**Kick-off: six-arm spraying drone, 16 L**

Farm co-operatives and spraying contractors need to treat small, steep or wet plots where a tractor can't go. We will build them a battery-powered agricultural spraying drone with six arms. Expect 3,000 a year at a middle price: owners compare us with hired labour, and they repair the machine themselves.

What it must do:
- Carry 16 L (16 kg) of liquid and hover full for 0.13 h. Take-off mass is 45 kg at most.
- Run on the packs that customers already own: 44.4 V, 22 Ah, 140 x 206 x 100 mm, 5.9 kg.
- Empty the load in one flight at 3 bar, over a swath of at least 4 m. Nozzles must not drip once spraying stops.
- Take standard flat-fan tips to ISO 8169 (15 mm flange, 10 mm flats).
- Bear 147 N of thrust at any one rotor.
- Keep enough thrust to come down under power, fully loaded, after one drive fails.
- Take off from a mat 2.7 m square.
- Travel in a pickup bay of 1.25 x 1.1 m, 0.75 m high. One person packs and unpacks it without tools, and without opening a wire or hose joint.
- Survive landings at twice its weight.

Between flights a crew of two refills it and changes the pack in the field, in gloves and without tools. Draining and rinsing between chemicals must be just as simple.

It works outdoors from 0 to 40 °C, in its own spray mist, and is washed down every evening. Nozzles will brush the crop now and then, and that mustn't break anything.

We are a maker of farm sprayers. We have no composite lay-up or autoclave, so any such material has to come as stock that we only cut and drill. Final assembly is done by general fitters with hand tools and torque wrenches.

**Design reasoning**

**What the brief comes to**

My mass budget is 21.5 kg dry with the pack, so 37.5 kg full. A piece-by-piece tally with wires and hoses comes nearer 25 kg, so I size the loads for 41 kg.

- Hover at 41 kg: 41 x 9.81 / 6 = 67 N per rotor.
- One drive out: the opposite one is throttled back too, and four carry 402 N, 101 N each.
- One rotor at 147 N: this sizes arm, fold and root.
- Landing at 2 g: 2 x 402 / 4 = 201 N per leg.

**Decisions**

1. **Large rotors, within the mat.** Large slow discs save power. With 762 mm propellers 824 mm from the centre, neighbouring tips clear by 824 - 762 = 62 mm. The span is 2 x (824 + 381) = 2,410 mm.

2. **Direct drive.** A propeller takes 4.9 N m at 150 N.

| Case | Torque needed | Motor |
|---|---|---|
| Hover, 67 N | 2.2 N m | 3.4 N m rated |
| One drive out, 101 N | 3.3 N m | 3.4 N m rated |
| 147 N, for seconds | 4.8 N m | 6.5 N m peak |

   The bought outrunner turns 120 rpm per volt, so 5,330 rpm unloaded against the 4,500 needed. A reducer would add mass and wear for nothing. Two sealed 6901 bearings carry the shaft.

3. **Arms that fold sideways.** Plug-off arms would open a cable and a hose each time. Folding down would turn the nozzle stalks inward, their ends 468 - 285 = 183 mm from the centre, among legs, hoses and tank. Sideways, the stalk stays upright. The fold is 468 mm out and swings 120 degrees.

4. **A screwed sleeve locks the fold.** It carries 147 N x 0.356 m = 52 N m. A toggle latch would rattle once worn. Here the tongue lies in a half-round trough, and a sleeve on a 44 x 3 thread wedges both together on a cone of about 5 degrees. Another 4 mm of travel takes up wear. Six turns take it off its thread, and 24 mm of travel in all frees the arm. Two short pins, one above and one below, leave the middle open for the cable. Disc springs on them hold a folded arm by friction.

5. **Arm moments stay out of the plastic body.** At the root the moment is 147 N x 0.704 m = 103 N m. Bolting the arms into inserts in the body would pry on nylon. Instead each tube lies in two cast clamp halves between a deck above and an aluminium ring below. The couple is 103 / 0.050 = 2.1 kN, or 41 MPa in the ring's 20 x 2.5 mm section and on average about 61 MPa beside a nut's 6.4 mm hole. When all the arms lift, these forces balance within deck and ring. The tub hangs on the ring by sixteen M4 screws, at 6 x 147 / 16 = 55 N each on average; the share of those beside the legs is to be worked out.

6. **Phenolic laminate for tubes and sheet.** It comes as stock, insulates the supply wires and doesn't screen the aerials. The 40 x 2 mm inner tube sees 147 N x 678 mm / 2,161 mm³ = 46 MPa at the clamp's edge. The price is stiffness. At a modulus of about 8 GPa the arm bends some 20 mm under the hover thrust of 67 N. Carbon-fibre tube of the same size would be several times stiffer, and dearer.

7. **Speed controllers under the motors.** In the shut body they would heat each other. In the pod, a finned lid cools them in the downwash and the phase leads stay short.

8. **Tank and battery hang on the legs.** A separate cradle would duplicate the landing gear. Four collars on the legs carry the tank's ledges; the pack stands on the tank and the pump hangs below it. The pack comes out at the rear: lifted 8.5 mm, it clears a 13 mm lip. The filler, 76 mm wide, stands in front of the canopy.

9. **Nozzles under the rotors.** A boom would add mass and another fold. The downwash carries the spray, and the outer tips stand 1,648 mm apart. A silicone root lets each stalk give in the crop. Hexagons turn all six fans across the flight path. Diaphragm valves shut below 0.5 bar. Six 015 tips pass about 3.5 L/min at 3 bar; the pump gives 5.

10. **Blades that fold on their hubs.** At 4,500 rpm I estimate a blade's pull at 2.4 kN, still to be tested. Each glass-filled nylon root is therefore moulded round an aluminium sleeve and turns on a steel bush. Foam holders park the blades on five arms; the right arm has none.

**Wires and hoses**

- The pack feeds a distribution board in the tub through 50 mm² leads. They carry 104 A in hover at 37.5 kg, about 118 A at 41 kg, and 203 A with all motors at rated torque.
- Each arm has two AWG12 wires and two signal wires inside its tubes, slack through the fold. Rubber plugs close the tubes, since the fold is open to spray.
- An 8 mm hose runs under each arm.
- The suction hose lies in a loop, so the outlet cap can be pulled down to drain the tank or clean the strainer.

**Making 3,000 a year**

- *PA6-GF30, moulded:* tub, fork, tongue, sleeve, blades, leg sockets, nozzle bodies and spouts. Most faces have draft; deep tube sockets are cored, then drilled to size.
- *ASA, moulded:* the canopy, which stands in the sun.
- *A380, die-cast:* root clamps, motor mounts, caps and lids. Walls are about 3 mm; threads are tapped afterwards.
- *Laminate:* tubes sawn and drilled in jigs, deck and cover routed.
- *HDPE tank, rotation moulded:* one hollow piece with closed cups round its inserts. This process can't give sharp threads, so turned neck rings are welded on.
- *Aluminium 5052:* root ring routed; battery plate laser-cut and bent.
- *Bought:* motors, controllers, pack, pump, valves, tips, avionics, fittings.

**Assembly and service**

1. Screw the ring, with its nuts already pressed in, into the tub, then fit glands, grommets, camera, distributors and board.
2. Screw on the leg sockets. Fit out the tank, put it in with the right legs, then add the left legs. Pinch the collars last.
3. Lay in the lower clamps. Build each arm complete, slide it in and plug it in. Its upper clamp follows, with a limit screw that sets the arm's place.
4. Fit seal and deck. Tighten the root bolts crosswise to 4 N m, which gives 4 kN each.
5. Fit hoses, avionics, battery and canopy, then, with the battery plug pulled, the propellers.

An arm comes out with the deck in place: canopy and deck cover come off, its plugs and hose are undone, its four root bolts are eased, and its limit screw is taken out through a hole in the deck. Propellers come off from above.

**Check against the brief**

| Target | Verdict |
|---|---|
| 16 L | About 17 L inside by a rough sum; to be tested by filling |
| 45 kg | 37.5 kg by budget, 41 kg by tally; so near the limit, it must be weighed |
| 0.13 h hover | 4.6 kW x 0.13 h = 0.60 of 0.98 kWh; at 41 kg about 0.68. To be tested |
| Customer's pack | Size met: 142 x 208 mm between the lips; the plug's fit in customers' packs is to be checked |
| Emptied in one flight | Met by calculation: 16 / 3.5 = 4.6 min, of 7.8 in hover |
| 4 m swath | To be tested |
| No drip | To be tested; valves shut below 0.5 bar |
| ISO 8169 tips | Met: 15.2 mm seat, 10.2 mm slot |
| 147 N at one rotor | The ring holds for all arms lifting alike, at 61 MPa against a yield of about 190; its bending under one arm's pull is to be worked out and tested. The tube's 46 MPa awaits its grade's strength, wet and in fatigue. The castings and the nylon fold are to be tested, the fold also for creep |
| One drive out | Thrust met by calculation, 101 of 150 N; at 3.3 of the motors' rated 3.4 N m, on an estimated mass, their heat on the way down is to be tested, as is control in yaw |
| 2.7 m mat | Met: 2.41 m |
| Pickup bay | Met: about 1.1 x 1.0 m in 1.25 x 1.1, 0.66 m high in 0.75 |
| Packing without tools or opened joints | Met: sleeves, blades and holders move by hand, wires and hoses stay on; one person's lift of some 25 kg is to be tried |
| 2 g landing | Leg: 201 N x 156 mm / 464 mm³ = 68 MPa; at its bolt hole 201 x 145 / 317 = 92, near the 100 or so that phenolic laminate bears. The bolt must be turned a quarter or the tube thickened, then drop-tested |
| Refill, pack change, draining by hand | Met without tools; handling in gloves and rinsing to be tested |
| 0 to 40 °C, wash-down and mist | To be tested |
| Crop contact | To be tested |
| Middle price | Not costed; due before release |
| Fitters with hand tools | Only if pressed nuts, hot-set inserts, welded necks and soldered terminals come ready fitted; to be settled with suppliers |

**Weak spots**

- The arms are soft. With about 1.5 kg at its end, an arm bounces at roughly 7 Hz, close to what the flight controller must correct. This is the first thing to test; if control suffers, the tubes must be stiffer.
- The arms have no fuses of their own; the pack's fuse guards them only against a dead short. A lesser fault could set an arm's wires alight, so each arm must get its own fuse at the distribution board. That need is missed. The fuse has to carry 33.5 A without end and 63 A for seconds, break the full pack's 50.4 V, and blow before the AWG12 wires overheat; its type, and its room and copper on the board, are still to be worked out.
- There is no wired stop. The pilot disarms by radio, then pulls the battery plug. Should that radio or the flight controller fail, nobody may have to reach under turning blades: a second stop, independent of both and guarded against a press in flight, must work from outside their reach. That need is missed too. Still to be worked out are whether it breaks the battery lead, at 203 A and for seconds 380 A, or blocks the six throttle signals; its own radio link; and what it does if that link fails in flight.

I haven't yet drawn the arm fuses or the second stop in the model below. Both hold up its release: no drone flies until they are in.

design.py (build123d, millimetres) builds the pieces and their assembly, and ends with product, the parts list, where each made piece names the folder of its shop programs. Its other words: bodies: what moves as one, the first standing still; joins: how the copies of a body hold; joints: a tree, each at 0 in the pose drawn; stops: copies that meet at the end of a range; order: each copy with the way it comes from, and how far; show: about six seconds of the product at work; carries: the load of its use; yearly: how many are made in a year; spec: the ratings, loads, sizes and flows of such a product; drives: what moves each axis; tools: tool points with their payload; balances: it walks, flies, swims or balances; harnesses: wires and cables with their ends, holds and runs, cut to length. Part 1 of 4:

FILE: design.py
from functools import cache
from math import atan2, cos, degrees, pi, radians, sin, sqrt, tan

from build123d import *


X, Y, Z = (1, 0, 0), (0, 1, 0), (0, 0, 1)
NX, NY, NZ = (-1, 0, 0), (0, -1, 0), (0, 0, -1)
ORIGIN, SIDES, CUT = (0, 0, 0), (1, -1), Mode.SUBTRACT


def polar(r, angle, across=0):
    """The point r out at that angle, and so far to the left of that line."""
    c, s = cos(radians(angle)), sin(radians(angle))
    return (r * c - across * s, r * s + across * c)


def slope(angle):
    return tan(radians(angle))


def both_sides(right):
    """An outline from its right half, which runs from front to rear."""
    return [*right, *[(-x, y) for x, y in reversed(right)]]


# ---- Layout: the nose points to -y, arm 1 along +x, the others follow anticlockwise
ARM_ANGLES = range(0, 360, 60)
ARM_Z = 510  # arm plane over the floor
ROTOR_R = 824
FOLD_R, FOLD_OFFSET, FOLD_RANGE = 468, 14, 120
CLEARANCE = {3: 3.4, 4: 4.5, 5: 5.5}  # ISO 273, medium
PITCH = {3: 0.5, 4: 0.7, 5: 0.8, 6: 1, 8: 1.25}  # ISO 261, coarse
INSERT_L = 8
CORE_DRAFT, SLIP = 0.6, 0.25  # deep sockets are cored with draft, then drilled; those that don't clamp, so much over their tube
RIVET_D, RIVET_HOLE, RIVET_GRIP = 4, 4.1, 6
RIVET_NUT = (6, 9, 1)  # M4: hole, head, head's thickness
WASHERS = {4: (4.3, 9, 0.8), 5: (5.3, 10, 1), 6: (6.4, 12, 1.6), 8: (8.4, 16, 1.6)}  # ISO 7089
TAPPING_D, TAPPING_L, TAPPING_PILOT = 2.9, 9.5, 2.3

# ---- Canopy; heights of canopy and body count from the arm plane
FACET = 158  # the flats that the arms come through
PLAN = both_sides([(40, -169), polar(FACET, -60, -30), polar(FACET, -60, 54), (140, -64), (FACET, -35),
                   (FACET, 35), (140, 64), polar(FACET, 60, -54), polar(FACET, 60, 30)])
CANOPY_WALL, CANOPY_DRAFT, CANOPY_HEM, CANOPY_CORNER, CANOPY_SHOULDER = 2.5, 4, -36, 10, 7
CROWN, DOME_R = 77, 350
# The raised spine: y, half its width, its rise over the dome, the slope of its flanks, which widen to the rear
SPINE = [(-185, 43, 2, 42), (-130, 52, 2, 42), (-75, 58, 2, 42), (-20, 61, 2.4, 42), (35, 60, 3.4, 37), (90, 55, 4.5, 32), (145, 47, 5, 29), (175, 42, 5, 28)]
CANOPY_SCREW_Z, CANOPY_SCREW_EDGES = 4, (2, 6, 10, 14)
CANOPY_LANDS, LAND_W = (1.8, -1.7, -4.3), 14  # upright seats for them, from the plan: canopy outside and inside, tub
NOTCH_R = 25.5

# ---- Body tub, deck and arm roots
DECK_Z, DECK_T = 24, 2
SEAL_T, SEAL_APRON, SEAL_SQUEEZE = 1.5, 10, 0.4
SEAL_FIN, SEAL_FLARE, SEAL_LIP = 1.2, 6, 0.6  # the apron ends in a fin: its thickness, its length, and how far the canopy bends it
TUB_INSET = CANOPY_WALL + SEAL_T
TUB_RIM, TUB_BOTTOM, TUB_WALL, TUB_DRAFT = DECK_Z - SEAL_T, -40, 3, 1.5
TUB_FLOOR = TUB_BOTTOM + TUB_WALL
RIB_T, RIB_H, BOSS_D, SPRUE_D = 2.2, 9, 10, 5.6
CLAMP_R, CLAMP_L, CLAMP_WALL, CLAMP_GAP = 120, 52, 3, 0.5
CLAMP_BOLTS, CLAMP_BOSS = [(x, y) for x in (-20, 20) for y in (-26.5, 26.5)], 11.6
CLAMP_HEEL, HEEL_GAP = 29, 0.05  # from so far off the axis outward, the halves meet once the tube is gripped
CLAMP_WEB, WEB_R = 18, 24  # a web joins the two bosses of each side; it dips to that height on this radius, clear of the ring's screw
RING_T, RING_W, RING_FINGER, RING_HOLE = 2.5, 20, 16, 4.8  # the root ring under the clamps; its holes are ISO 273 coarse, as the tub swells
RING_Z = -DECK_Z - RING_T
RING_LEG_SCREW, RING_PEGS = (90.5, 43), [(0, 100), (0, -100)]  # one screw beside each leg's heel backs the floor there
RING_NUT, NUT_ROOM, CUP_WALL = (5, 6.4, 8.7, 2), 10, 1.7  # clinch nut: thread, hole, body, height; and its cup in the floor
ROOT_HOLE, ROOT_COLLAR, ROOT_SQUEEZE = 46, 169, 0.3
OPENING, COVER_FLAT = 58, 70  # the deck's hexagonal opening and its cover, centre to flat
COVER_SCREWS = [polar(64, a) for a in (30, 150, 210, 330)]
COVER_SLOT = (-54, 0, 12, 24)  # x, y, width, length
DECK_HOLE_D, DECK_NUT_HOLE = 16, 4.2
DECK_NUT = (3, DECK_NUT_HOLE, 6.3, 1.5)
PUMP_WAY, GPS_WAY, FEED_WAY, CAMERA_WAY = polar(82, 150), polar(82, -30), (-12, -86), (-58, 61)
BREATHER = (0, -120)  # the shut body breathes through a membrane in its floor
COAX_WAYS, JACK_X = [(28, 129), (-28, 129)], 14
GROMMET_HOLE, GROMMET_LIP = 12, 2
LEAD_D, LOOM_D, BUS_D, COAX_D, ARM_CABLE_D, TUBE_PLUG_L = 11.6, 5, 3, 1.8, 9.8, 13
BOARD_Z, BOARD_T, BOARD_FLAT, BOARD_TAB = -14, 2.5, 52, (19, 33, 88)  # the tab: half its width at the root and at the end, its end
BOARD_SCREWS = [*[polar(51, a) for a in (30, 150, 210, 330)], (27.5, 82.5), (-27.5, 82.5)]
LEAD_X, LEAD_Y, TERMINAL, LEAD_LUG = 13, 72, (16, 10), 3  # the battery leads' lugs are bolted on two brass blocks (side, height) on the board's tab
TERMINAL_GRID, TERMINAL_HOLE = (2.54, 2.54, 6, 6), 1.6  # their pins
GLAND_X, GLAND_Z, GLAND_THREAD, GLAND_HOLE, GLAND_H, GLAND_NUT_T = 17.5, -5, (20, 1.5), 20.5, 27, 6  # M20, EN 62444
SIGNAL_SOCKET = (42, -16.5)  # beside each power outlet: along the arm, across it
OUTLET_R = 30.5  # the pins of the arms' power outlets
AUX_R, AUX_ANGLES = 21, {"PUMP": 180, "FEED": 240}  # the two fused outlets

# ---- Avionics: centre, size, and ports as (x, y, way out, pins)
PAD_T, PORT_Z = 5, 7
MODULES = {
    "Flight controller": ((0, 0), (72, 54, 18), {"motors": (-36, 0, NX, 8), "pump": (-36, 17, NX, 7), "power": (-36, -17, NX, 6),
                                                  "bus": (36, 12, X, 4), "radio": (-14, 27, Y, 5)}),
    "Power module": ((-88, -50), (44, 34, 14), {"out": (12, 17, Y, 6)}),
    "Bus hub": ((88, 50), (44, 34, 14), {"in": (-22, -4, NX, 4), "gps": (-12, -17, NY, 4), "radar": (8, -17, NY, 4)}),
    "Radio": ((0, 91), (44, 40, 19), {"link": (10, -20, NY, 5), "camera": (-22, -10, NX, 4)}),
}
PAD_SIZE, CONTROLLER_PADS = (30, 20), [(x, y) for x in (-19, 19) for y in (-15, 15)]

# ---- Arms; fold sizes count from the pin's station, pod sizes from the rotor's axis
INNER_D, OUTER_D, TUBE_WALL = 40, 35, 2
LUG_R, FOLD_WALL, SOCKET_WALL = 10, 4, 3.5
FOLD_FACE = LUG_R * slope(FOLD_RANGE / 2)  # the tongue's ears meet the fork's wall at the full fold
FOLD_SEAT = FOLD_FACE + FOLD_WALL  # both tubes stop here
INNER_L, OUTER_L = 352, 262
INNER_START = FOLD_R - FOLD_SEAT - INNER_L
TUBE_END = FOLD_R + FOLD_SEAT + OUTER_L - ROTOR_R
SOCKET_START, BLOCK_END, BLOCK_H, BLOCK_BACK = -83, 12, 26, -27
BARREL_R, FOLD_PLAY = OUTER_D / 2 + FOLD_WALL, 0.2
TROUGH_R, LIP_R, LIP_START, LIP_END = 25.5, 24, 45, 62
TROUGH_RIBS, CONE_RIBS = (18, 24, 30, 36), (47, 53.5, 60)
PINCH_SCREWS, PINCH_Z, PINCH_EAR, SLIT = (-73, -52), -30, 5, 1.6
HANGER, HANGER_SLOTS = (-40, -8, -70), (-35, -47)  # the hose hanger under the fork: from, to, its lower edge
FORK_RIVET, TONGUE_RIVET, TONGUE_GATE = -36, 34, 25.5
EAR_T, EAR_RING, CHEEK_H, CHEEK_BACK = 5.4, 0.3, 27.6, -15  # the tongue's ears with their thrust rings, and the step on the fork that carries the pins
PIN_D, PIN_BORE, PIN_HEAD, PIN_L = 9.95, 10, (15, 3), 14.3  # two hollow pins leave the middle free for the cable; hexagon heads inside
PIN_WASHER, PIN_SHIM = (6.4, 18, 1.6), (10, 16, 1)  # ISO 7093 M6, DIN 988
FOLD_DISC = (10.2, 20, 0.8)  # two a pin, DIN 2093 B, press ear and cheek together with 700 N: the fold holds 5 N m, 14 N at the pod
SLEEVE_THREAD, TONGUE_END = (44, 3, 72, 98), 104  # diameter, pitch, from, to
# The threads of tongue, sleeve and caps are cut after moulding
SLEEVE_R, SLEEVE_END, SLEEVE_RIBS = 29, 115, 12
SLEEVE_NUT, SLEEVE_TRAVEL = 80, 24  # where its own thread starts, and its way back until the arm folds
TAKE_UP = 4  # so much further it can be screwed, for scatter and wear of the cone
SLEEVE_BACK = (72, 0, 0, 0, 0, 0)
HOLDER_R = {1: 552, 2: 556, 3: 576, 4: 548, 5: 522}
HOLDER_T, HOLDER_W, HOLDER_TOP, HOLDER_FOOT = 20, 112, 72, -42
HOLDER_SQUEEZE, HOLDER_SLOT = 3, (7, 44, 3)  # on the sleeve; the slots (from, to, height) pinch the slanting blades, which stand 7 high

# ---- Motor pods
POD_R, POD_TOP, POD_RIM, POD_WALL, POD_DRAFT = 46, -10, -32, 3, 2
NECK_END, SADDLE_START = -49, -110
SADDLE_SCREWS = [(x, y) for x in (-103, -83) for y in (-24.5, 24.5)]
CAP_EAR = 5
CAP_HEEL, CAP_HEEL_GAP = ((-108, -78), (27.5, 29.5)), 0.15  # along the arm and off its axis; the gap, with room for paint, shuts once the tube is gripped
MOTOR_SCREWS = [polar(20, a) for a in range(45, 360, 90)]  # four M4 on 40
POD_SCREWS = [polar(40, a) for a in (45, -45, 135, -135)]  # the first two also hold the guard
PHASE_X, PHASE_HOLE, PHASES_D = 32, 14, 9.6
POD_KEY_X, POD_KEY_Z = -93, -23.5  # a screw under the saddle enters the tube and keeps the rotor upright
LID_T, LID_PAD, LID_REBATE = 2.5, 3.5, 0.7
LID_GASKET_T, CAP_GASKET_T = 1, 1.5  # closed-cell foam, squeezed by a third
ESC_X, ESC_SIZE, ESC_LEDGE, POD_VENT_X = -11, (42, 46, 14), (12, 7), 32  # the ledge's length, and its height over the lid
ESC_SCREWS, PHASE_SCREWS, PHASE_LUG = [(-22, 17), (-22, -17)], [(4, y) for y in (-11, 0, 11)], 0.8
GUARD_R, GUARD_FOOT_R, GUARD_TOP, GUARD_T, GUARD_SPAN = 68, 60, 10, 4.5, 70
GUARD_POSTS, GUARD_RAIL, GUARD_RING = (-66, -22, 22, 66), 7, (52, 55.5)
GUARD_SEAT = POD_RIM - LID_T
MOTOR_D, MOTOR_TOP, STATOR_D, STATOR_H, SHAFT_D = 92, 26, 83, 18, 12
BEARING_D, BEARING_W, BEARING_Z = 24, 6, (-6, 12)  # 6901

# ---- Propellers, 30 inch: 62 N at 2900 rpm in the loaded hover, 150 N and 4.9 N m at 4500
PIVOT, POST, HUB_T, HUB_D, BAR_W, EYE_D, TOP_T = 37, 20, 10, 42, 17, 24, 3
HUB_SCREWS = [(x, y) for x in (-14, 14) for y in (-8.5, 8.5)]
BUSH_D, BUSH_BORE, BUSH_L, PLATE_HOLE, WASHER = 7.9, 5.2, 17, 5.4, (8.4, 20, 1.6)
DISC, DISC_GAP = (8.2, 16, 0.4), 1.4  # two disc springs, 1.8 high when free, keep up each root's friction
# A blade pulls 2.4 kN at 4500 rpm: 14 MPa on its moulded-in sleeve, 18 MPa in the eye round it, 41 at the sleeve's edge
ROOT_D, ROOT_T, ROOT_SLEEVE, ROOT_GROOVE = 25, BUSH_L - DISC_GAP - 2 * WASHER[2], (8.1, 14), (2, 0.4)
ROOT_POCKET, ROOT_SKIN = [(10.4, 1.8), (54, 1.8), (54, 15), (7.6, 7.4)], 3.6  # the thick neck is cored from below, each side of a rib
BLADE_GATE = (2.6, 5)
HUB_TOP = MOTOR_TOP + HUB_T
BLADE_Z, TOE_IN, BLADE_LAND = HUB_TOP + (BUSH_L + DISC_GAP) / 2, 2.4, 0.9
CONE, CONE_START = 2.5, 16  # the blades rise at the angle where thrust and centrifugal force balance, and pass 23 over the fold
# From the pivot: station, chord, thickness, blade angle
BLADE = [(6, 20, 11, 0), (16, 26, 10, 4), (30, 35, 8, 12), (48, 45, 6.2, 18), (68, 53, 5, 21), (90, 56, 4.5, 21),
         (120, 57, 4.2, 18.5), (160, 53, 3.9, 15), (205, 46, 3.4, 12.5), (250, 39, 3, 11), (290, 32, 2.6, 9.5),
         (318, 27, 2.2, 9), (335, 22, 1.9, 8.5), (344, 13, 1.5, 8.5)]

# ---- Nozzle stalks; heights from the arm's axis
STALK_TOP = GUARD_SEAT - LID_PAD
STALK_SCREW, STALK_FLANGE, STALK_SPACER = 17, 3.6, (3.2, 6, 3)
SPIGOT_D, BARB_D, BARB_Z, SPIGOT_KEY = 12, 15, 13, (16, 3)  # two crossed keys keep the stalk from twisting
STALK_D, STALK_WALL, STALK_L, BOND = 14, 1.5, 135, 0.1
STALK_MITRE = 20  # the slanting ends of the tube set head and nozzle in line
HEAD_TOP, PORT_LEVEL, STALK_START, SOCKET_L, FITTING_D = -66, -78, -90, 16, 19
PORT_FACE, PORT_THREAD, PUSH_IN_H = -20, (9.73, 0.907), 21  # G1/8
STALK_END = STALK_START - STALK_L
VALVE_Z, VALVE_FACE, VALVE_BACK, VALVE_THREAD, VALVE_RING = -238, -23, 12.5, (14, 1.5), (15, 2)
# The liquid comes down into a gallery round the seat, lifts the diaphragm, and leaves through the seat's bore
SEAT_X, SEAT_D, SEAT_BORE, GALLERY_X, DUCT_X, DUCT_D, DUCT_WALL = -6.5, 6.4, 4.2, -1, 3.2, 3.6, 2
DIAPHRAGM, VALVE_LIFT = (10, 4), 1.5
SPOUT_TOP, SPOUT_HEX, SPOUT_D = -249.5, (14, 6), 18  # a hexagon sets each arm's spout so that all fans lie across the flight path
TIP_Z, TIP_FLANGE, TIP_D, TIP_FLATS = -272, (15, 2.5), 12.4, 10  # ISO 8169 tip with 10 mm flats
TIP_GASKET, TIP_SQUEEZE = (8, 14.6, 3), 0.45
BAYONET_Z, BAYONET_PEG, BAYONET_R, BAYONET_TURN, BAYONET_DETENT = -263.5, 3.5, 11, 60, 0.35

# ---- Landing gear
GEAR_D, GEAR_SOCKET, LEAN = 20, 28, 19
SKID_X, SKID_L, LEG_Y, FOAM_D, FOAM_L = 275, 504, 66, 32, 97
SKID_Z, BELLY = FOAM_D / 2, ARM_Z + TUB_BOTTOM
LEG_SPAN = (BELLY - SKID_Z) / cos(radians(LEAN))
LEG_START, LEG_L = 8, 459
LEG_SOCKET_L, LEG_BOLT, TEE_H, TEE_L, TEE_BOLT = 50, 34, 52, 34, 36
FLANGE_T, LEG_FLANGE, LEG_RIM, LEG_HEEL, LEG_INSERT_L = 4, 4.5, 10, -41, 10  # a leg's flange has a rim, and a gusset to its heel
FLANGE_SCREWS, FLANGE_PEGS, PEG_D, PEG_H = [(-4, 22), (-4, -22), (-31, 8), (-31, -8)], [(-19, 14), (-19, -14)], 4, 3  # four M5
BRACKET_H, BRACKET_BOLT, SHELF_W = 30, (19.5, -19), 26.5

# ---- Tank; heights from the floor
TANK_PLAN = both_sides([(78, -222), (118, -204), (150, -168), (166, -124), (166, 130), (135, 190), (85, 215)])
TANK_TOP, TANK_SHOULDER, TANK_BELT, TANK_KEEL = 335, 285, 236, 150
SHOULDER_RUNS = [36, 32, 26, 24, 28, 28, 30, 28, 28, 24, 26, 32, 36, 40]  # how far each side's shoulder runs in
KEEL = (52, 118)  # half width, half length
TANK_WALL, TANK_EDGE = 3, 16
FILLER_Y, SPOUT_R, SPOUT_FLARE, SPOUT_CHIN = -265, 50, 60, 300
FILLER_THREAD, FILLER_TOP, FILLER_BORE = (96, 3), 357, 76
NECK_WALL, NECK_PILOT, NECK_TAPER = 5, 5, 1.5  # the threads lie on rings that are heated and wedged onto the tank's tapered stubs
FILLER_CAP_D, FILLER_CAP_H, CAP_T, GASKET_T = 102, 24, 3, 2
SPONGE_T, SPONGE_GAP = 3, 2.1  # the filler's gasket is closed-cell EPDM sponge, which 90 N squeeze so far
VENT, VENT_RIM, VENT_STEM, VENT_SKIRT, VENT_HOLES = (4, 30), 14, 3.5, 14, (1.6, 4.5)  # four air holes: diameter, distance from the stem
GASKET = (FILLER_BORE + 2, FILLER_THREAD[0] - FILLER_THREAD[1] + 0.6)  # tight behind the cap's thread
OUTLET_Y, OUTLET_THREAD, OUTLET_END, OUTLET_BORE = -75, (44, 3), 130, 25
OUTLET_PORT, OUTLET_FACE = (16.66, 1.337), 116  # G3/8
LEDGE_Z, LEDGE_X, LEDGE_W, TANK_SCREW_X = 246, 130, 44, 146
SPARE_INSERTS = [(x, -145) for x in (-88, 0, 88)]
PUMP_Y, PUMP_Z, LINE_Z, PUMP_PORT, ELBOW_REACH, METER_L, TEE_STEM, TEE_ARM = 40, 116, 98, 45, 30, 50, 16, 22
PORT_DEPTH, ELBOW_TURN = 18, -120  # the push-in ports of pump and elbow; the elbow is swivelled away from the pump
PUMP_SCREWS = [(x, PUMP_Y + y) for x in (-24, 24) for y in (-40, 40)]
DISTRIBUTOR, DISTRIBUTOR_SCREWS = (144, -10), [(120, 8), (120, -8)]  # x, and height from the belly

# ---- Battery
BATTERY_Y, BATTERY_SIZE = 26, (140, 206, 100)
PLATE_SIZE, PLATE_T, PLATE_LIFT, MAT_T = (176, 216), 2, 3, 3
PLATE_SCREWS = [(x, y) for x in (-79, 79) for y in (-95, 95)]
PLATE_SLOT = (10, 6)  # these take up the scatter of the tank's shrinkage
# Lips round the pack: direction, inner face, width, height; the pack is lifted in over the low rear one
PLATE_LIPS = [(a, BATTERY_SIZE[a % 180 // 90] / 2 + 1, width, height) for a, width, height in ((270, 100, 30), (90, 100, 13), (0, 50, 20), (180, 50, 20))]
LIP_BEND, LIP_RELIEF, BATTERY_LIFT = 2, 3, 8.5
STRAP_Y, STRAP_W, STRAP_T = 55, 25, 1.5
PLATE_Z = TANK_TOP + PLATE_LIFT
BATTERY_Z = PLATE_Z + PLATE_T + MAT_T
PLUG_Z, PLUG_L, PLUG_NOSE = 70, 34, (46, 18, 20)

# ---- Satellite antenna, aerials and camera
MAST_X, MAST_D, MAST_FOOT, MAST_L, PUCK_D, PUCK_H = 234, 6, 23, 108, 60, 16
MAST_BAND, MAST_SCREW_Z, SEAT_T = 9, -28, 3
AERIAL_X, AERIAL_Y, AERIAL_L, BAR_SIZE, BAR_SCREW_X = 178, 108, 110, (370, 12, 6), 72
CAMERA_Z, ADAPTER_SIZE, ADAPTER_WALL, ADAPTER_SCREW = -24, (100, 32, 24), 2.5, 18
CAMERA_RING = (14, 3)  # O-ring round the lead's hole


# ---------------------------------------------------------------- features shared by the pieces

def box_outline(u0, u1, v0, v1):
    return [(u0, v0), (u1, v0), (u1, v1), (u0, v1)]


def centred(width, height):
    return box_outline(-width / 2, width / 2, -height / 2, height / 2)


def hexagon(flat, turn=0):
    return [polar(flat / cos(pi / 6), turn + a) for a in range(0, 360, 60)]


def normals(outline):
    """The outward normal of each side of an anticlockwise outline."""
    return [Vector(b[1] - a[1], a[0] - b[0]).normalized() for a, b in zip(outline, [*outline[1:], outline[0]])]


def inset(outline, by):
    """The outline with every side moved in."""
    ways = normals(outline)
    shifts = [(a + b) * (by / (1 + a.dot(b))) for a, b in zip([ways[-1], *ways], ways)]
    return [(u - s.X, v - s.Y) for (u, v), s in zip(outline, shifts)]


def across(axis, at):
    """The sketch plane square to an axis: (y, z) across x, (x, z) across y, (x, y) across z."""
    return {"x": Plane.YZ.offset(at), "y": Plane.XZ.offset(-at), "z": Plane.XY.offset(at)}[axis]


def sketch(outline, plane=Plane.XY, r=0):
    with BuildSketch(plane) as drawn:
        Polygon(*outline, align=None)
        if r:
            fillet(drawn.vertices(), r)
    return drawn.sketch


def pad(outline, axis, start, end, draft=0, r=0, mode=Mode.ADD):
    """Extrudes an outline with corners of radius r; with draft it narrows from start to end."""
    first = sketch(outline, across(axis, start), r)
    if not draft:
        return extrude(first, end - start, dir={"x": X, "y": Y, "z": Z}[axis], mode=mode)
    last = sketch(inset(outline, abs(end - start) * slope(draft)), across(axis, end), r)
    return loft([first, last], ruled=True, mode=mode)


def turned(profile, at=ORIGIN, way=Z, mode=Mode.ADD):
    """Revolves a profile of (radius, height) about a line."""
    side = Plane(at, z_dir=way).x_dir
    return revolve(sketch(profile, Plane(at, side, side.cross(Vector(way)))), Axis(at, way), mode=mode)


def boss(d, at, way, length, draft=0, mode=Mode.ADD):
    """A round boss that narrows by its draft."""
    return turned([(0, 0), (d / 2, 0), (d / 2 - length * slope(draft), length), (0, length)], at, way, mode)


def bore(d, at, way, depth, draft=0, lead=0, mode=CUT):
    """A flat-bottomed hole, with a lead-in chamfer at its mouth."""
    mouth = [(d / 2 + lead, 0), (d / 2, lead)] if lead else [(d / 2, 0)]
    return turned([(0, 0), *mouth, (d / 2 - depth * slope(draft), depth), (0, depth)], at, way, mode)


def bosses(d, places, z, way, length, draft=0):
    add([boss(d, (x, y, z), way, length, draft, Mode.PRIVATE) for x, y in places])


def bores(d, places, z, way, depth, draft=0):
    add([bore(d, (x, y, z), way, depth, draft, mode=Mode.PRIVATE) for x, y in places], mode=CUT)


def ring(inside, outside, start, end, at=ORIGIN, way=Z, mode=Mode.ADD):
    turned(box_outline(inside / 2, outside / 2, start, end), at, way, mode)


def hole(at, along, d, depth, tap=False, seat=False):
    """A hole that is drilled, or drilled and tapped, once the piece is formed; in a seat the drill's point stays."""
    return {"at": tuple(at), "along": tuple(along), "d": d, "depth": depth, "tap": tap, "seat": seat}


def cored(socket, over=-0.1):
    """A tube's socket as moulded, so much over its drilled size at the mouth."""
    bore(socket["d"] + over, socket["at"], socket["along"], socket["depth"], CORE_DRAFT, lead=0.8)


def tapped(size, at, along, length):
    """A fine or pipe thread, drilled and tapped in a cored hole."""
    return {**hole(at, along, size[0], length, tap=True), "pitch": size[1]}


def tap_drill(size):
    return round((size[0] - size[1]) * 4) / 4


def glue_seat(d, at, way, depth):
    bore(d + BOND + 2 * depth * slope(CORE_DRAFT), at, way, depth, CORE_DRAFT, lead=0.5)


def drill(holes):
    for seat in sorted({h["seat"] for h in holes}):
        profile = lambda r, depth: [(0, 0), (r, 0), (r, depth), (0, depth + seat * r * slope(31))]
        add([turned(profile(h["d"] / 2, h["depth"]), h["at"], h["along"], Mode.PRIVATE) for h in holes if h["seat"] == seat], mode=CUT)


def facing(at, way):
    """The place of a round part whose z points that way."""
    return Plane(at, z_dir=way).location


def point(place, *xyz):
    return tuple((place * Pos(*xyz)).position)


def way_of(place, way):
    return tuple((place * Pos(*way)).position - place.position)


# ---------------------------------------------------------------- body

def leg_x(z):
    return SKID_X - (z - SKID_Z) * slope(LEAN)


def tub_outline(z, deeper=0):
    return inset(PLAN, TUB_INSET + deeper + (TUB_RIM - z) * slope(TUB_DRAFT))


def canopy_outline(z, deeper=0):
    return inset(PLAN, deeper + (z - DECK_Z) * slope(CANOPY_DRAFT))


def on_tub(side, z, along=0):
    """A place on the tub's wall, from the middle of one side of the plan: z points out, y up."""
    n = normals(PLAN)[side]
    middle = (Vector(PLAN[side]) + Vector(PLAN[(side + 1) % len(PLAN)])) / 2
    level = Vector(-n.Y, n.X)
    at = middle - n * (TUB_INSET + (TUB_RIM - z) * slope(TUB_DRAFT)) + level * along + Vector(0, 0, z)
    return Plane(at, level, n - Vector(0, 0, slope(TUB_DRAFT))).location


def on_plan(side, z):
    """The middle of one side of the plan: z points out, level, and y up."""
    n = normals(PLAN)[side]
    return Plane((Vector(PLAN[side]) + Vector(PLAN[side + 1])) / 2 + Vector(0, 0, z), (-n.Y, n.X, 0), n).location


def screw_lands(profile):
    """Thickens a wall at each canopy screw by a profile of (out, up)."""
    with BuildPart(mode=Mode.PRIVATE) as land:
        pad([(up, out) for out, up in profile], "x", -LAND_W / 2, LAND_W / 2)
    add([place * land.part for place in CANOPY_SCREWS])


NOSE, TAIL = len(PLAN) - 1, len(PLAN) // 2 - 1  # sides of the plan
CANOPY_SCREWS = [on_plan(side, CANOPY_SCREW_Z) for side in CANOPY_SCREW_EDGES]
LEADS = [(s * LEAD_X, LEAD_Y) for s in SIDES]
GLANDS = [on_tub(TAIL, GLAND_Z, -s * GLAND_X) for s in SIDES]
CAMERA = on_tub(NOSE, CAMERA_Z)
ROOT_BOLTS = [polar(CLAMP_R + x, a, y) for a in ARM_ANGLES for x, y in CLAMP_BOLTS]
RING_SCREWS = [*[polar(CLAMP_R, a, y) for a in ARM_ANGLES for _, y in CLAMP_BOLTS[:2]], *[(s * RING_LEG_SCREW[0], t * RING_LEG_SCREW[1]) for s in SIDES for t in SIDES]]
LEG_SCREWS, LEG_PEGS = [[(s * (leg_x(BELLY) + x), s * (t * LEG_Y + y)) for s in SIDES for t in SIDES for x, y in places] for places in (FLANGE_SCREWS, FLANGE_PEGS)]
BAR_SCREWS = [(s * BAR_SCREW_X, AERIAL_Y) for s in SIDES]
FOOT_SCREWS = [(s * x, y) for s in SIDES for x, y in DISTRIBUTOR_SCREWS]
BELLY_SCREWS = FOOT_SCREWS + BAR_SCREWS
FLOOR_WAYS = [PUMP_WAY, GPS_WAY, *COAX_WAYS, BREATHER]
ROOT_WALL = FACET - TUB_INSET - TUB_RIM * slope(TUB_DRAFT)  # the tub's outside, on the arm's axis
TUB_HOLES = [*[hole((*polar(FACET, a), 0), (*polar(-1, a), 0), ROOT_HOLE, 10) for a in ARM_ANGLES],
             *[hole(p.position, way_of(p, NZ), RIVET_NUT[0], 12) for p in CANOPY_SCREWS],
             *[hole(p.position, way_of(p, NZ), GLAND_HOLE, 8) for p in GLANDS],
             hole(CAMERA.position, way_of(CAMERA, NZ), GROMMET_HOLE, 8),
             *[hole(point(CAMERA, s * ADAPTER_SCREW, 0, 0), way_of(CAMERA, NZ), RIVET_NUT[0], 6) for s in SIDES]]


def tub_form(wall):
    with BuildPart() as form:
        pad(tub_outline(TUB_RIM, wall), "z", TUB_RIM, TUB_BOTTOM + wall, TUB_DRAFT, r=6)
        fillet(form.edges().group_by(Axis.Z)[0], 4 - wall)
    return form.part


def floor_rib(p, q):
    n = normals([p, q])[0] * (RIB_T / 2)
    outline = [(p[0] + n.X, p[1] + n.Y), (q[0] + n.X, q[1] + n.Y), (q[0] - n.X, q[1] - n.Y), (p[0] - n.X, p[1] - n.Y)]
    return pad(outline, "z", TUB_FLOOR, TUB_FLOOR + RIB_H, 1, mode=Mode.PRIVATE)


def make_body_tub(drilled=True):
    near, side = CLAMP_BOLTS[1]
    cups = [(CLAMP_R + x, y) for x, y in ((near, side), (-near, side), (-near, -side), (near, -side))]
    post = RING_Z - TUB_FLOOR
    with BuildPart() as root:  # four cups clear the root bolts' nuts; they are ribbed to each other and to the next arm's
        bosses(NUT_ROOM + 2 * CUP_WALL, cups, TUB_FLOOR + RIB_H, NZ, RIB_H, -1)
        add([floor_rib(p, q) for p, q in [*zip(cups, [*cups[1:], cups[0]]), (cups[0], polar(CLAMP_R + near, 60, -side))]])
    with BuildPart() as tub:
        add(tub_form(0))
        add(tub_form(TUB_WALL), mode=CUT)
        bores(GROMMET_HOLE, FLOOR_WAYS, TUB_BOTTOM, Z, TUB_WALL)
        face = CANOPY_LANDS[2]
        screw_lands([(face - 1, -8), *[(face + (up - 3) * slope(0.5), up) for up in (-7, 12)], (face - 1, 12)])
        if drilled:
            drill(TUB_HOLES)
        bosses(6, BOARD_SCREWS, BOARD_Z, NZ, BOARD_Z - TUB_FLOOR, -1)
        bores(TAPPING_PILOT, BOARD_SCREWS, BOARD_Z, NZ, 10)
        bores(3.4, BOARD_SCREWS, TUB_BOTTOM, Z, 13, 1)
        bosses(BOSS_D + 0.4, BELLY_SCREWS, TUB_FLOOR, Z, RIB_H + 0.5, 1)
        bosses(12.6, LEG_SCREWS, TUB_FLOOR, Z, post, 1)
        bosses(BOSS_D, RING_SCREWS, RING_Z, NZ, post, -1)
        bosses(PEG_D, RING_PEGS, 1 - DECK_Z, NZ, 1 - DECK_Z - TUB_FLOOR, -1)
        bosses(PEG_D - 0.15, LEG_PEGS, TUB_BOTTOM, NZ, PEG_H, 6)
        boss(SPRUE_D, (0, 0, TUB_BOTTOM), NZ, PEG_H, 1.5)  # the sprue is cut off level with the pegs
        add([Rot(0, 0, a) * root.part for a in ARM_ANGLES])
        bores(NUT_ROOM, ROOT_BOLTS, TUB_FLOOR + RIB_H, NZ, RIB_H, 1)
        bores(6, LEG_SCREWS, TUB_BOTTOM, Z, LEG_INSERT_L + 1.5)
        bores(5, BELLY_SCREWS, TUB_BOTTOM, Z, INSERT_L + 2)  # blind, so that the floor stays tight
        seat = [(0, 0), (2.5, 0), (2.5, INSERT_L), (2.35, INSERT_L), (2.25, post), (0, post)]
        add([turned(seat, (x, y, RING_Z), NZ, Mode.PRIVATE) for x, y in RING_SCREWS], mode=CUT)
    return tub.part


def dome_z(x, y):
    return CROWN - DOME_R + sqrt(DOME_R ** 2 - x * x - y * y)


def domed_skirt(wall, hem, lift=0):
    with BuildPart() as form:
        with BuildSketch(Plane(ORIGIN, Y, X)):
            with BuildLine():
                arc = [(r, dome_z(r, 0) + lift - wall) for r in (0, 100, 200)]
                ThreePointArc(*arc)
                Polyline(arc[-1], (200, hem - 1), (0, hem - 1), arc[0])
            make_face()
        revolve(axis=Axis.Z)
        pad(canopy_outline(hem, wall), "z", hem, CROWN + 10, CANOPY_DRAFT, CANOPY_CORNER, Mode.INTERSECT)
        fillet([e for e in form.edges() if all(hem + 1 < v.Z < CROWN - 10 for v in e.vertices())], CANOPY_SHOULDER - wall)
    return form.part


@cache
def canopy_form(wall, hem=CANOPY_HEM):
    """The faceted skirt under its dome and spine, so far inside the outer skin."""
    with BuildPart() as spine:
        for y, half, rise, flank in SPINE:
            edge, top = dome_z(half, y) + rise - wall, dome_z(0, y) + rise - wall
            foot = (half + 45, edge - 45 * slope(flank))
            with BuildSketch(across("y", y)):
                with BuildLine():
                    ThreePointArc((half, edge), (0, top), (-half, edge))
                    Polyline((-half, edge), (-foot[0], foot[1]), foot, (half, edge))
                make_face()
        loft()
        add(domed_skirt(wall + 0.6, hem + 5, SPINE[-1][2] + 1), mode=Mode.INTERSECT)
    with BuildPart() as form:
        add([domed_skirt(wall, hem), spine.part])
    return form.part


def canopy_notches():
    """The arches over the arms, the camera and the battery leads."""
    with BuildPart() as notches:
        for a in ARM_ANGLES:
            with BuildSketch(Plane((*polar(FACET - 8, a), 0), (*polar(1, a + 90), 0), (*polar(1, a), 0))):
                with BuildLine():
                    spring = polar(NOTCH_R, 3)
                    foot = (spring[0] + (spring[1] - CANOPY_HEM + 2) * slope(3), CANOPY_HEM - 2)
                    ThreePointArc(spring, (0, NOTCH_R), (-spring[0], spring[1]))
                    Polyline((-spring[0], spring[1]), (-foot[0], foot[1]), foot, spring)
                make_face()
            extrude(amount=20)
        half = ADAPTER_SIZE[0] / 2 + 3
        pad(box_outline(-half, half, -200, -161), "z", CANOPY_HEM - 2, CAMERA_Z + ADAPTER_SIZE[1] / 2 + 1, 3)
        pad(box_outline(-GLAND_X - 18, GLAND_X + 18, 140, 170), "z", CANOPY_HEM - 2, GLAND_Z + 15.5, 3)
    return notches.part


CANOPY_HOLES = [hole(point(p, 0, 0, CANOPY_LANDS[0] + 1), way_of(p, NZ), CLEARANCE[4] + 0.5, 8) for p in CANOPY_SCREWS]


def make_canopy(drilled=True):
    with BuildPart() as canopy:
        add(canopy_form(0))
        add(canopy_form(CANOPY_WALL, CANOPY_HEM - 1), mode=CUT)
        add(canopy_notches(), mode=CUT)
        outside, inside = [[(face - up * slope(0.5), up) for up in ups] for face, ups in zip(CANOPY_LANDS, ((-10, 4.5), (12, -5)))]
        screw_lands([(0, -10), *outside, (-0.5, 12), *inside])
        if drilled:
            drill(CANOPY_HOLES)
    return canopy.part


def make_canopy_seal():
    """Its flange lies between rim and deck; its apron flares into a thin fin, which the canopy bends in."""
    top, foot = DECK_Z + SEAL_SQUEEZE, TUB_RIM - SEAL_APRON
    knee, tip = foot + SEAL_FLARE, CANOPY_WALL - SEAL_LIP
    with BuildPart() as seal:
        for grow, mode in ((SEAL_FIN, Mode.ADD), (0, CUT)):
            end = top if grow else TUB_RIM
            levels = [(canopy_outline(foot, tip + SEAL_FIN - grow), foot, CANOPY_CORNER), (tub_outline(knee, -grow), knee, 6), (tub_outline(end, -grow), end, 6)]
            loft([sketch(outline, across("z", z), r) for outline, z, r in levels], ruled=True, mode=mode)
        pad(tub_outline(TUB_RIM, TUB_WALL), "z", foot, top, r=6, mode=CUT)
        for a in ARM_ANGLES:  # the root grommets seal here
            bore(2 * NOTCH_R, (*polar(ROOT_WALL, a), 0), (*polar(1, a), 0), 8)
    return seal.part


DECK_OUTLINE = tub_outline(TUB_RIM)
DECK_WAYS = [PUMP_WAY, GPS_WAY, FEED_WAY, CAMERA_WAY, *COAX_WAYS]
LIMIT_SCREWS, LIMIT_HOLE = [polar(CLAMP_R, a) for a in ARM_ANGLES], 9


def make_deck():
    with BuildPart() as deck:
        pad(DECK_OUTLINE, "z", 0, DECK_T, r=6)
        pad(hexagon(OPENING), "z", 0, DECK_T, r=8, mode=CUT)
        for d, places in ((CLEARANCE[5], ROOT_BOLTS), (LIMIT_HOLE, LIMIT_SCREWS), (DECK_HOLE_D, DECK_WAYS), (DECK_NUT_HOLE, COVER_SCREWS)):
            with Locations(*places):
                Hole(d / 2)
    return deck.part


def make_deck_cover():
    x, y, width, length = COVER_SLOT
    with BuildPart() as cover:
        pad(hexagon(COVER_FLAT), "z", 0, DECK_T, r=12)
        with BuildSketch():
            with Locations((x, y), (-x, y)):
                SlotOverall(length, width, rotation=90)
            with Locations(*COVER_SCREWS):
                Circle(CLEARANCE[3] / 2)
        extrude(amount=DECK_T, mode=CUT)
    return cover.part


def board_outline():
    neck, half, end = BOARD_TAB
    root = BOARD_FLAT / cos(pi / 6) - neck * slope(30)
    return [*hexagon(BOARD_FLAT, 150)[:5], *both_sides([(neck, root), (half, root + (half - neck) * slope(60)), (half, end)])]


def make_distribution_board():
    with BuildPart() as board:
        pad(board_outline(), "z", 0, BOARD_T, r=2)
        with Locations(*BOARD_SCREWS):
            Hole(1.6)
        with Locations(*LEADS):
            with GridLocations(*TERMINAL_GRID):
                Hole(TERMINAL_HOLE / 2)
    return board.part


def make_root_ring():
    """Ties the six clamps together from below as the deck does from above, so that the arms' moments cancel in these two and the tub only hangs on them."""
    near, side = CLAMP_BOLTS[1]
    band = [polar(CLAMP_R + near, a, y) for a in ARM_ANGLES for y in (-side, side)]
    with BuildPart() as plate:
        with BuildSketch() as outline:
            Polygon(*inset(band, -RING_W / 2), align=None)
            with PolarLocations(CLAMP_R, len(ARM_ANGLES)):
                with Locations((0, side), (0, -side)):
                    SlotCenterToCenter(-2 * near, RING_FINGER)
            Polygon(*inset(band, RING_W / 2), align=None, mode=CUT)
            fillet([v for v in outline.vertices() if Vector(v).length < CLAMP_R], 6)
        extrude(amount=RING_T)
        for d, places in ((RING_NUT[1], ROOT_BOLTS), (RING_HOLE, RING_SCREWS + RING_PEGS)):
            with Locations(*places):
                Hole(d / 2)
    return plate.part


CLAMP_HOLES = [hole((0, 0, DECK_Z), NZ, 4, 8, tap=True)]


def clamp_relief(mode=CUT):
    """Between the heels the halves stay apart."""
    return pad(centred(2 * CLAMP_L, 2 * CLAMP_HEEL), "z", 0, CLAMP_GAP, 10, mode=mode)


def make_root_clamp(drilled=True):
    """One half; two of them, drawn together between deck and root ring, grip an inner tube. Heels outside the bolts keep these from bending the shell."""
    far, side = CLAMP_BOLTS[-1]
    with BuildPart() as web:
        pad(centred(2 * far, CLAMP_WALL), "z", CLAMP_GAP, DECK_Z, 1.2)
        bore(2 * WEB_R, (0, -CLAMP_WALL, CLAMP_WEB + WEB_R), Y, 2 * CLAMP_WALL)
    with BuildPart() as clamp:
        boss(INNER_D + 2 * CLAMP_WALL, (-CLAMP_L, 0, 0), X, 2 * CLAMP_L)
        pad(centred(2 * CLAMP_L, 80), "z", 0, CLAMP_GAP + CLAMP_WALL)
        pad(centred(CLAMP_L, 65), "z", HEEL_GAP, DECK_Z, 1.5, 5, Mode.INTERSECT)
        boss(9, (0, 0, DECK_Z), NZ, 3, -3)
        add([Pos(0, s * side) * web.part for s in SIDES])
        for x, y in CLAMP_BOLTS:
            boss(CLAMP_BOSS, (x, y, CLAMP_GAP), Z, DECK_Z - CLAMP_GAP, 1.2)
            bore(CLEARANCE[5], (x, y, DECK_Z), NZ, DECK_Z, -1.5)
        clamp_relief()
        bore(INNER_D, (-CLAMP_L, 0, 0), X, 2 * CLAMP_L)
        if drilled:
            drill(CLAMP_HOLES)
    return clamp.part


def make_root_grommet():
    """Snaps into the tub's wall at z = 0; its collar stands out through the canopy's arch."""
    tube, seat, collar, out = INNER_D / 2 - ROOT_SQUEEZE, ROOT_HOLE / 2 + ROOT_SQUEEZE, NOTCH_R + 2 * ROOT_SQUEEZE, ROOT_COLLAR - ROOT_WALL
    with BuildPart() as grommet:
        turned([(tube, -6), (seat, -6), (seat + 1.5, -4), (seat + 1.5, -TUB_WALL), (seat, -TUB_WALL), (seat, 0),
                (collar, 0), (collar, out - 5), (tube + 2, out), (tube, out)])
    return grommet.part


def make_module_pad():
    with BuildPart() as foam:
        pad(centred(*PAD_SIZE), "z", 0, PAD_T, r=3)
    return foam.part


def make_camera_adapter():
    """A hood on the nose, open to the front, which is its z."""
    width, height, depth = ADAPTER_SIZE
    with BuildPart() as hood:
        pad(centred(width, height), "z", depth, 0, 1.5, 10)
        pad(centred(44, height + 2), "z", depth, 0, 1.5, 1)
        pad(inset(centred(width, height), ADAPTER_WALL), "z", depth, ADAPTER_WALL, 1.5, 7.5, CUT)
        bore(CAMERA_RING[0] + 2.5 * CAMERA_RING[1], ORIGIN, Z, ADAPTER_WALL)
        for s in SIDES:
            bore(RIVET_NUT[1] + 0.6, (s * ADAPTER_SCREW, 0, 0), Z, ADAPTER_WALL)
    return hood.part


BAR_HOLES = [hole((s * x, 0, 0), NZ, CLEARANCE[4], 7) for s in SIDES for x in (BAR_SCREW_X, AERIAL_X)]


def make_aerial_bar():
    with BuildPart() as bar:
        pad(centred(*BAR_SIZE[:2]), "z", 0, -BAR_SIZE[2])
        drill(BAR_HOLES)
    return bar.part


MAST_CLAMP_HOLES = [hole((0, -6, MAST_SCREW_Z), Y, CLEARANCE[4], 14)]


def make_mast_clamp(drilled=True):
    with BuildPart() as clamp:
        for s in SIDES:
            boss(INNER_D + 6, ORIGIN, (s, 0, 0), MAST_BAND / 2, 1)
            pad(box_outline(-PINCH_EAR, PINCH_EAR, MAST_SCREW_Z - 5, -21), "x", 0, s * MAST_BAND / 2, 0.5)
        boss(MAST_D + 5, (0, 0, 19), Z, 20)
        glue_seat(MAST_D, (0, 0, 39), NZ, 39 - MAST_FOOT)
        bore(INNER_D, (-10, 0, 0), X, 20)
        pad(box_outline(-SLIT / 2, SLIT / 2, -40, -18), "x", -5, 5, -0.5, mode=CUT)
        if drilled:
            drill(MAST_CLAMP_HOLES)
    return clamp.part


def make_mast():
    with BuildPart() as mast:
        boss(MAST_D, ORIGIN, Z, MAST_L)
    return mast.part


def make_antenna_seat():
    with BuildPart() as seat:
        turned([(0, SEAT_T), (0, -14), (5, -14), (5.5, -1), (6.5, 0), (12.9, 0), (13, SEAT_T)])
        glue_seat(MAST_D, (0, 0, -14), Z, 14)
    return seat.part


# ---------------------------------------------------------------- arms

def tube(d, wall, length, holes=()):
    with BuildPart() as cut_tube:
        ring(d - 2 * wall, d, 0, length, way=X)
        drill(holes)
    return cut_tube.part


INNER_HOLES = [hole((CLAMP_R - INNER_START, 0, INNER_D / 2), NZ, 4.2, 5),
               hole((FOLD_R + FORK_RIVET - INNER_START, INNER_D / 2, 0), NY, RIVET_HOLE, 5)]
OUTER_HOLES = [hole((TONGUE_RIVET - FOLD_SEAT, OUTER_D / 2, 0), NY, RIVET_HOLE, 5), hole((OUTER_L + POD_KEY_X - TUBE_END, 0, -OUTER_D / 2), Z, 4.1, 5)]
PIN_HOLE = hole((0, FOLD_OFFSET, CHEEK_H), NZ, PIN_BORE, 2 * CHEEK_H + 3)
FORK_SOCKET = hole((SOCKET_START, 0, 0), X, INNER_D, -FOLD_SEAT - SOCKET_START, seat=True)
TONGUE_SOCKET = hole((TONGUE_END, 0, 0), NX, OUTER_D + SLIP, TONGUE_END - FOLD_SEAT, seat=True)
FORK_HOLES = [FORK_SOCKET, PIN_HOLE, hole((FORK_RIVET, INNER_D / 2 + FOLD_WALL, 0), NY, RIVET_HOLE, 7)]
TONGUE_HOLES = [TONGUE_SOCKET, PIN_HOLE, hole((TONGUE_RIVET, BARREL_R, 0), NY, RIVET_HOLE, 7)]
LUG_EDGE = FOLD_OFFSET + LUG_R


def make_inner_tube():
    return tube(INNER_D, TUBE_WALL, INNER_L, INNER_HOLES)


def make_outer_tube():
    return tube(OUTER_D, TUBE_WALL, OUTER_L, OUTER_HOLES)


def cone_r(x):
    return TROUGH_R + (LIP_R - TROUGH_R) * (x - LIP_START) / (LIP_END - LIP_START)

def make_fold_fork(drilled=True):
    """Pinch socket, hinge block and the half-round trough that the sleeve locks."""
    cheek, (start, end, foot) = BARREL_R + FOLD_PLAY, HANGER
    with BuildPart() as hanger:
        for y in (2, -9):
            pad(box_outline(start, end, foot, -20.5), "y", 0, y, 1, 1)
        pad(box_outline(start + 2.5, end - 2.5, foot + 2.5, -15), "y", -9, -0.8, 1, mode=CUT)
        for z in HANGER_SLOTS:  # for the hose's tie
            pad(box_outline(start + 3.5, start + 10.5, z - 1.2, z + 1.2), "y", -3, 3, mode=CUT)
    with BuildPart() as fork:
        ribs = [p for x in TROUGH_RIBS for p in ((TROUGH_R, x - 2), (TROUGH_R + 1.5, x - 1), (TROUGH_R + 1.5, x + 1), (TROUGH_R, x + 2))]
        turned([(0, BLOCK_END - 2), (TROUGH_R, BLOCK_END - 2), *ribs, (TROUGH_R, LIP_START), (LIP_R, LIP_END), (0, LIP_END)], way=X)
        split(bisect_by=Plane.XZ)
        for y in (BLOCK_BACK, LUG_EDGE):
            pad(box_outline(-FOLD_SEAT - 0.3, BLOCK_END, -BLOCK_H, BLOCK_H), "y", 0, y, 0.6, 3)
        for y in (CHEEK_BACK, LUG_EDGE):
            pad(box_outline(-LUG_R - 1, LUG_R + 1, -CHEEK_H, CHEEK_H), "y", 0, y, 0.6, 1.5)
        boss(INNER_D + 2 * SOCKET_WALL, (SOCKET_START, 0, 0), X, -FOLD_SEAT - SOCKET_START + 1)
        boss(9, (FORK_RIVET, INNER_D / 2 + FOLD_WALL, 0), NY, 3, -10)
        for s in SIDES:
            pad(box_outline(SOCKET_START + 2, PINCH_SCREWS[1] + 7, PINCH_Z - 6, -20.5), "y", 0, s * PINCH_EAR, 1, 2)
        add(hanger.part)
        room = box_outline(-FOLD_FACE, BLOCK_END - FOLD_WALL, -cheek - 0.3, cheek + 0.3)
        pad(room, "y", LUG_EDGE, BLOCK_BACK + FOLD_WALL, 0.6, mode=CUT)
        pad([(FOLD_PLAY, -cheek), (LUG_EDGE, -cheek - 0.25), (LUG_EDGE, cheek + 0.25), (FOLD_PLAY, cheek)], "x", 0, LIP_END, mode=CUT)
        bore(2 * cheek, (0, FOLD_PLAY, 0), X, LIP_END)
        cored(FORK_SOCKET)
        bore(INNER_D - 2 * TUBE_WALL, (-FOLD_SEAT, 0, 0), X, FOLD_WALL + 1, 1)
        pad(box_outline(SOCKET_START, PINCH_SCREWS[1] + 9, PINCH_Z - 7, -18), "y", -SLIT / 2, SLIT / 2, mode=CUT)
        for x in PINCH_SCREWS:
            bore(CLEARANCE[4], (x, -PINCH_EAR, PINCH_Z), Y, 2 * PINCH_EAR)
        if drilled:
            drill(FORK_HOLES)
    return fork.part


def make_fold_tongue(drilled=True):
    """Two ears on a barrel that is bonded over the outer tube; it carries the other half of the trough's cone, and the sleeve's thread."""
    d, pitch, start, end = SLEEVE_THREAD
    inner, root, relief = BARREL_R - EAR_T, d / 2 - 1.9, start - 2 * pitch
    with BuildPart() as tongue:
        edge = LUG_EDGE - 0.1
        pad([(0, -BARREL_R), (edge - 0.3, -BARREL_R), (edge, 0), (edge - 0.3, BARREL_R), (0, BARREL_R)], "x", -LUG_R, FOLD_SEAT + 1)
        for s in SIDES:
            split(bisect_by=Plane((FOLD_SEAT + 0.5, 0, 0), z_dir=(-1, 0, s * slope(1))))
        boss(2 * BARREL_R, (-LUG_R, 0, 0), X, LUG_R + FOLD_SEAT)
        with BuildSketch():
            with BuildLine():
                heel = Vector(0, FOLD_OFFSET) + Vector(polar(LUG_R, 250))
                ThreePointArc((0, LUG_EDGE), (-LUG_R, FOLD_OFFSET), heel)
                Polyline(heel, (FOLD_FACE, -3), (FOLD_FACE, -30), (30, -30), (30, LUG_EDGE), (0, LUG_EDGE))
            make_face()
        extrude(amount=BLOCK_H, both=True, mode=Mode.INTERSECT)
        boss(PIN_WASHER[1], (0, FOLD_OFFSET, -BARREL_R - EAR_RING), Z, 2 * (BARREL_R + EAR_RING))
        pad(box_outline(-30, 30, -inner, inner), "x", FOLD_FACE, -LUG_R - 1, -0.5, mode=CUT)
        turned([(0, FOLD_SEAT), (BARREL_R, FOLD_SEAT), (BARREL_R, relief - 1), (root, relief), (root, start - 1), (d / 2, start), (d / 2, end - 2),
                (root, end), (root, TONGUE_END), (0, TONGUE_END)], way=X)
        boss(5, (TONGUE_GATE, TROUGH_R, 0), NY, 5)  # pad for the gate
        first = Vector(0, *polar(1, -80))
        for x in CONE_RIBS:
            rib = [(BARREL_R - 1, x - 1.6), (cone_r(x - 1.3), x - 1.3), (cone_r(x + 1.3), x + 1.3), (BARREL_R - 1, x + 1.6)]
            revolve(sketch(rib, Plane(ORIGIN, first, first.cross(Vector(X)))), Axis.X, 160)
        cored(TONGUE_SOCKET, 0.8)
        bore(2 * inner - 4, (FOLD_FACE, 0, 0), X, FOLD_WALL, lead=1.5)
        if drilled:
            drill(TONGUE_HOLES)
    return tongue.part


def make_lock_sleeve(threaded=True):
    """Its cone wedges the fork's trough and the tongue together."""
    d, pitch, start, end = SLEEVE_THREAD
    tail, minor, floor = OUTER_D / 2 + 0.2, (d - pitch) / 2, TONGUE_END + TAKE_UP + 1
    throat = LIP_END + TAKE_UP + 0.5
    with BuildPart() as rib:
        pad(box_outline(-1.8, 1.8, 24.2, SLEEVE_R - 0.5), "x", LIP_END + 2.5, floor - 2, 0.8)
    with BuildPart() as sleeve:
        turned([(TROUGH_R, LIP_START), (SLEEVE_R, LIP_START), (SLEEVE_R - 0.3, LIP_END + 3), (26.6, start - 2), (25.6, SLEEVE_NUT), (25.2, floor), (22, SLEEVE_END),
                (tail, SLEEVE_END), (tail, SLEEVE_END - 3), (minor - 0.15, floor), (minor + 0.15, SLEEVE_NUT), (d / 2 + 0.3, SLEEVE_NUT - 2), (d / 2 + 0.6, throat + 2),
                (cone_r(throat), throat)], way=X)
        add([Rot(360 * k / SLEEVE_RIBS, 0, 0) * rib.part for k in range(SLEEVE_RIBS)])
        if threaded:
            bore(d, (start, 0, 0), X, end + TAKE_UP + 1.5 - start)
    return sleeve.part


PIN_CORNER = 0.58 * PIN_HEAD[0]
PIN_PROFILE = [(0, -PIN_L), (PIN_D / 2 - 0.5, -PIN_L), (PIN_D / 2, 0.5 - PIN_L), (PIN_D / 2, 0), (PIN_CORNER, 0),
               (PIN_CORNER, PIN_HEAD[1] - 1.2), (PIN_CORNER - 2, PIN_HEAD[1]), (0, PIN_HEAD[1])]
PIN_THREAD = hole((0, 0, -PIN_L), Z, 6, 12, tap=True)


def make_fold_pin():
    """Its screw seats a washer on its end, so that its length sets the disc springs."""
    with BuildPart() as pin:
        turned(PIN_PROFILE)
        pad(hexagon(PIN_HEAD[0] / 2), "z", -PIN_L, PIN_HEAD[1], mode=Mode.INTERSECT)
        drill([PIN_THREAD])
    return pin.part


def blade_rise(station):
    return max(0, station - CONE_START) * slope(CONE)


def make_blade_holder():
    """Foam saddle: it grips the lock sleeve, and the blade tips are pushed through its slots."""
    half, face, (near, far, gap) = HOLDER_W / 2, HOLDER_T / 2, HOLDER_SLOT
    level, grip = BLADE_Z + blade_rise(ROTOR_R - HOLDER_R[1]), 2 * (SLEEVE_R - HOLDER_SQUEEZE)
    outline = both_sides([(19, -8), (19, HOLDER_FOOT + 8), (27, HOLDER_FOOT), (39, HOLDER_FOOT), (46, HOLDER_FOOT + 8), (half, 10), (half, HOLDER_TOP),
                          (12, HOLDER_TOP), (5, HOLDER_TOP - 6)])
    with BuildPart() as holder:
        pad(outline, "x", -face, face, 1, 5)
        pad(centred(grip, grip), "x", -face, face, -0.6, 4, CUT)  # square, so that it slides off over the hinge block
        for s in SIDES:
            pad(box_outline(*sorted((s * near, s * far)), level - gap / 2, level + gap / 2), "x", -face, face, -0.6, 1.2, CUT)
    return holder.part


# ---------------------------------------------------------------- motor pods

SADDLE_R = OUTER_D / 2 + POD_WALL
NECK_W = SADDLE_R + 1.5  # half width at the rim
NECK_BACK = Plane((TUBE_END - 1.5, 0, 0), z_dir=(1, 0, slope(3)))  # the die's halves shut along this face
MOUNT_HOLES = [*[hole((x, y, -CLAMP_GAP), NZ, 4, 12, tap=True) for x, y in SADDLE_SCREWS],
               *[hole((x, y, POD_RIM), Z, 3, 8, tap=True) for x, y in POD_SCREWS], hole((POD_KEY_X, 0, POD_KEY_Z), Z, 4, 8, tap=True)]


def pod_room():
    """The controller's room under the motor, and the cable's way up to the tube."""
    with BuildPart() as room:
        boss(2 * (POD_R - POD_WALL), (0, 0, POD_RIM), Z, POD_TOP - POD_WALL - POD_RIM, POD_DRAFT)
        half = NECK_W - POD_WALL
        pad(box_outline(TUBE_END + 2.5, 0, -half, half), "z", POD_RIM, POD_TOP - POD_WALL, POD_DRAFT + 0.5)
        pad(box_outline(TUBE_END + 2.5, NECK_END - 2, -half, half), "z", POD_RIM, -CLAMP_GAP, POD_DRAFT + 0.5)
    return room.part


def make_motor_mount(drilled=True):
    with BuildPart() as saddle:
        boss(2 * SADDLE_R, (SADDLE_START - 1, 0, 0), X, 50)
        pad(box_outline(SADDLE_START - 1, TUBE_END - 4, -40, 40), "z", 0, -CLAMP_GAP - POD_WALL, 2)
        pad(box_outline(SADDLE_START, TUBE_END + 6, -30.5, 30.5), "z", -CLAMP_GAP, -SADDLE_R - 1, POD_DRAFT, 4, Mode.INTERSECT)
        for x, y in SADDLE_SCREWS:
            boss(9, (x, y, -CLAMP_GAP), NZ, 8, POD_DRAFT)
        boss(9, (POD_KEY_X, 0, POD_KEY_Z), Z, 5, -POD_DRAFT)
    with BuildPart() as mount:
        boss(2 * POD_R, (0, 0, POD_RIM), Z, POD_TOP - POD_RIM, POD_DRAFT)
        pad(box_outline(SADDLE_START, 0, -NECK_W, NECK_W), "z", POD_RIM, POD_TOP, POD_DRAFT)
        pad(box_outline(SADDLE_START, NECK_END + 1, -NECK_W, NECK_W), "z", POD_RIM, -CLAMP_GAP, POD_DRAFT)
        split(bisect_by=NECK_BACK)
        add(saddle.part)
        add(pod_room(), mode=CUT)
        bore(OUTER_D, (TUBE_END, 0, 0), NX, 50)
        bore(OUTER_D - 2 * TUBE_WALL, (TUBE_END, 0, 0), X, 5)
        for x, y in POD_SCREWS:
            boss(7, (x, y, POD_RIM), Z, POD_TOP - POD_RIM - 1, -POD_DRAFT)
        for x, y in MOTOR_SCREWS:
            bore(CLEARANCE[4], (x, y, POD_TOP - POD_WALL), Z, POD_WALL, -3)
        bore(PHASE_HOLE, (PHASE_X, 0, POD_TOP - POD_WALL), Z, POD_WALL, -3)
        if drilled:
            drill(MOUNT_HOLES)
    return mount.part
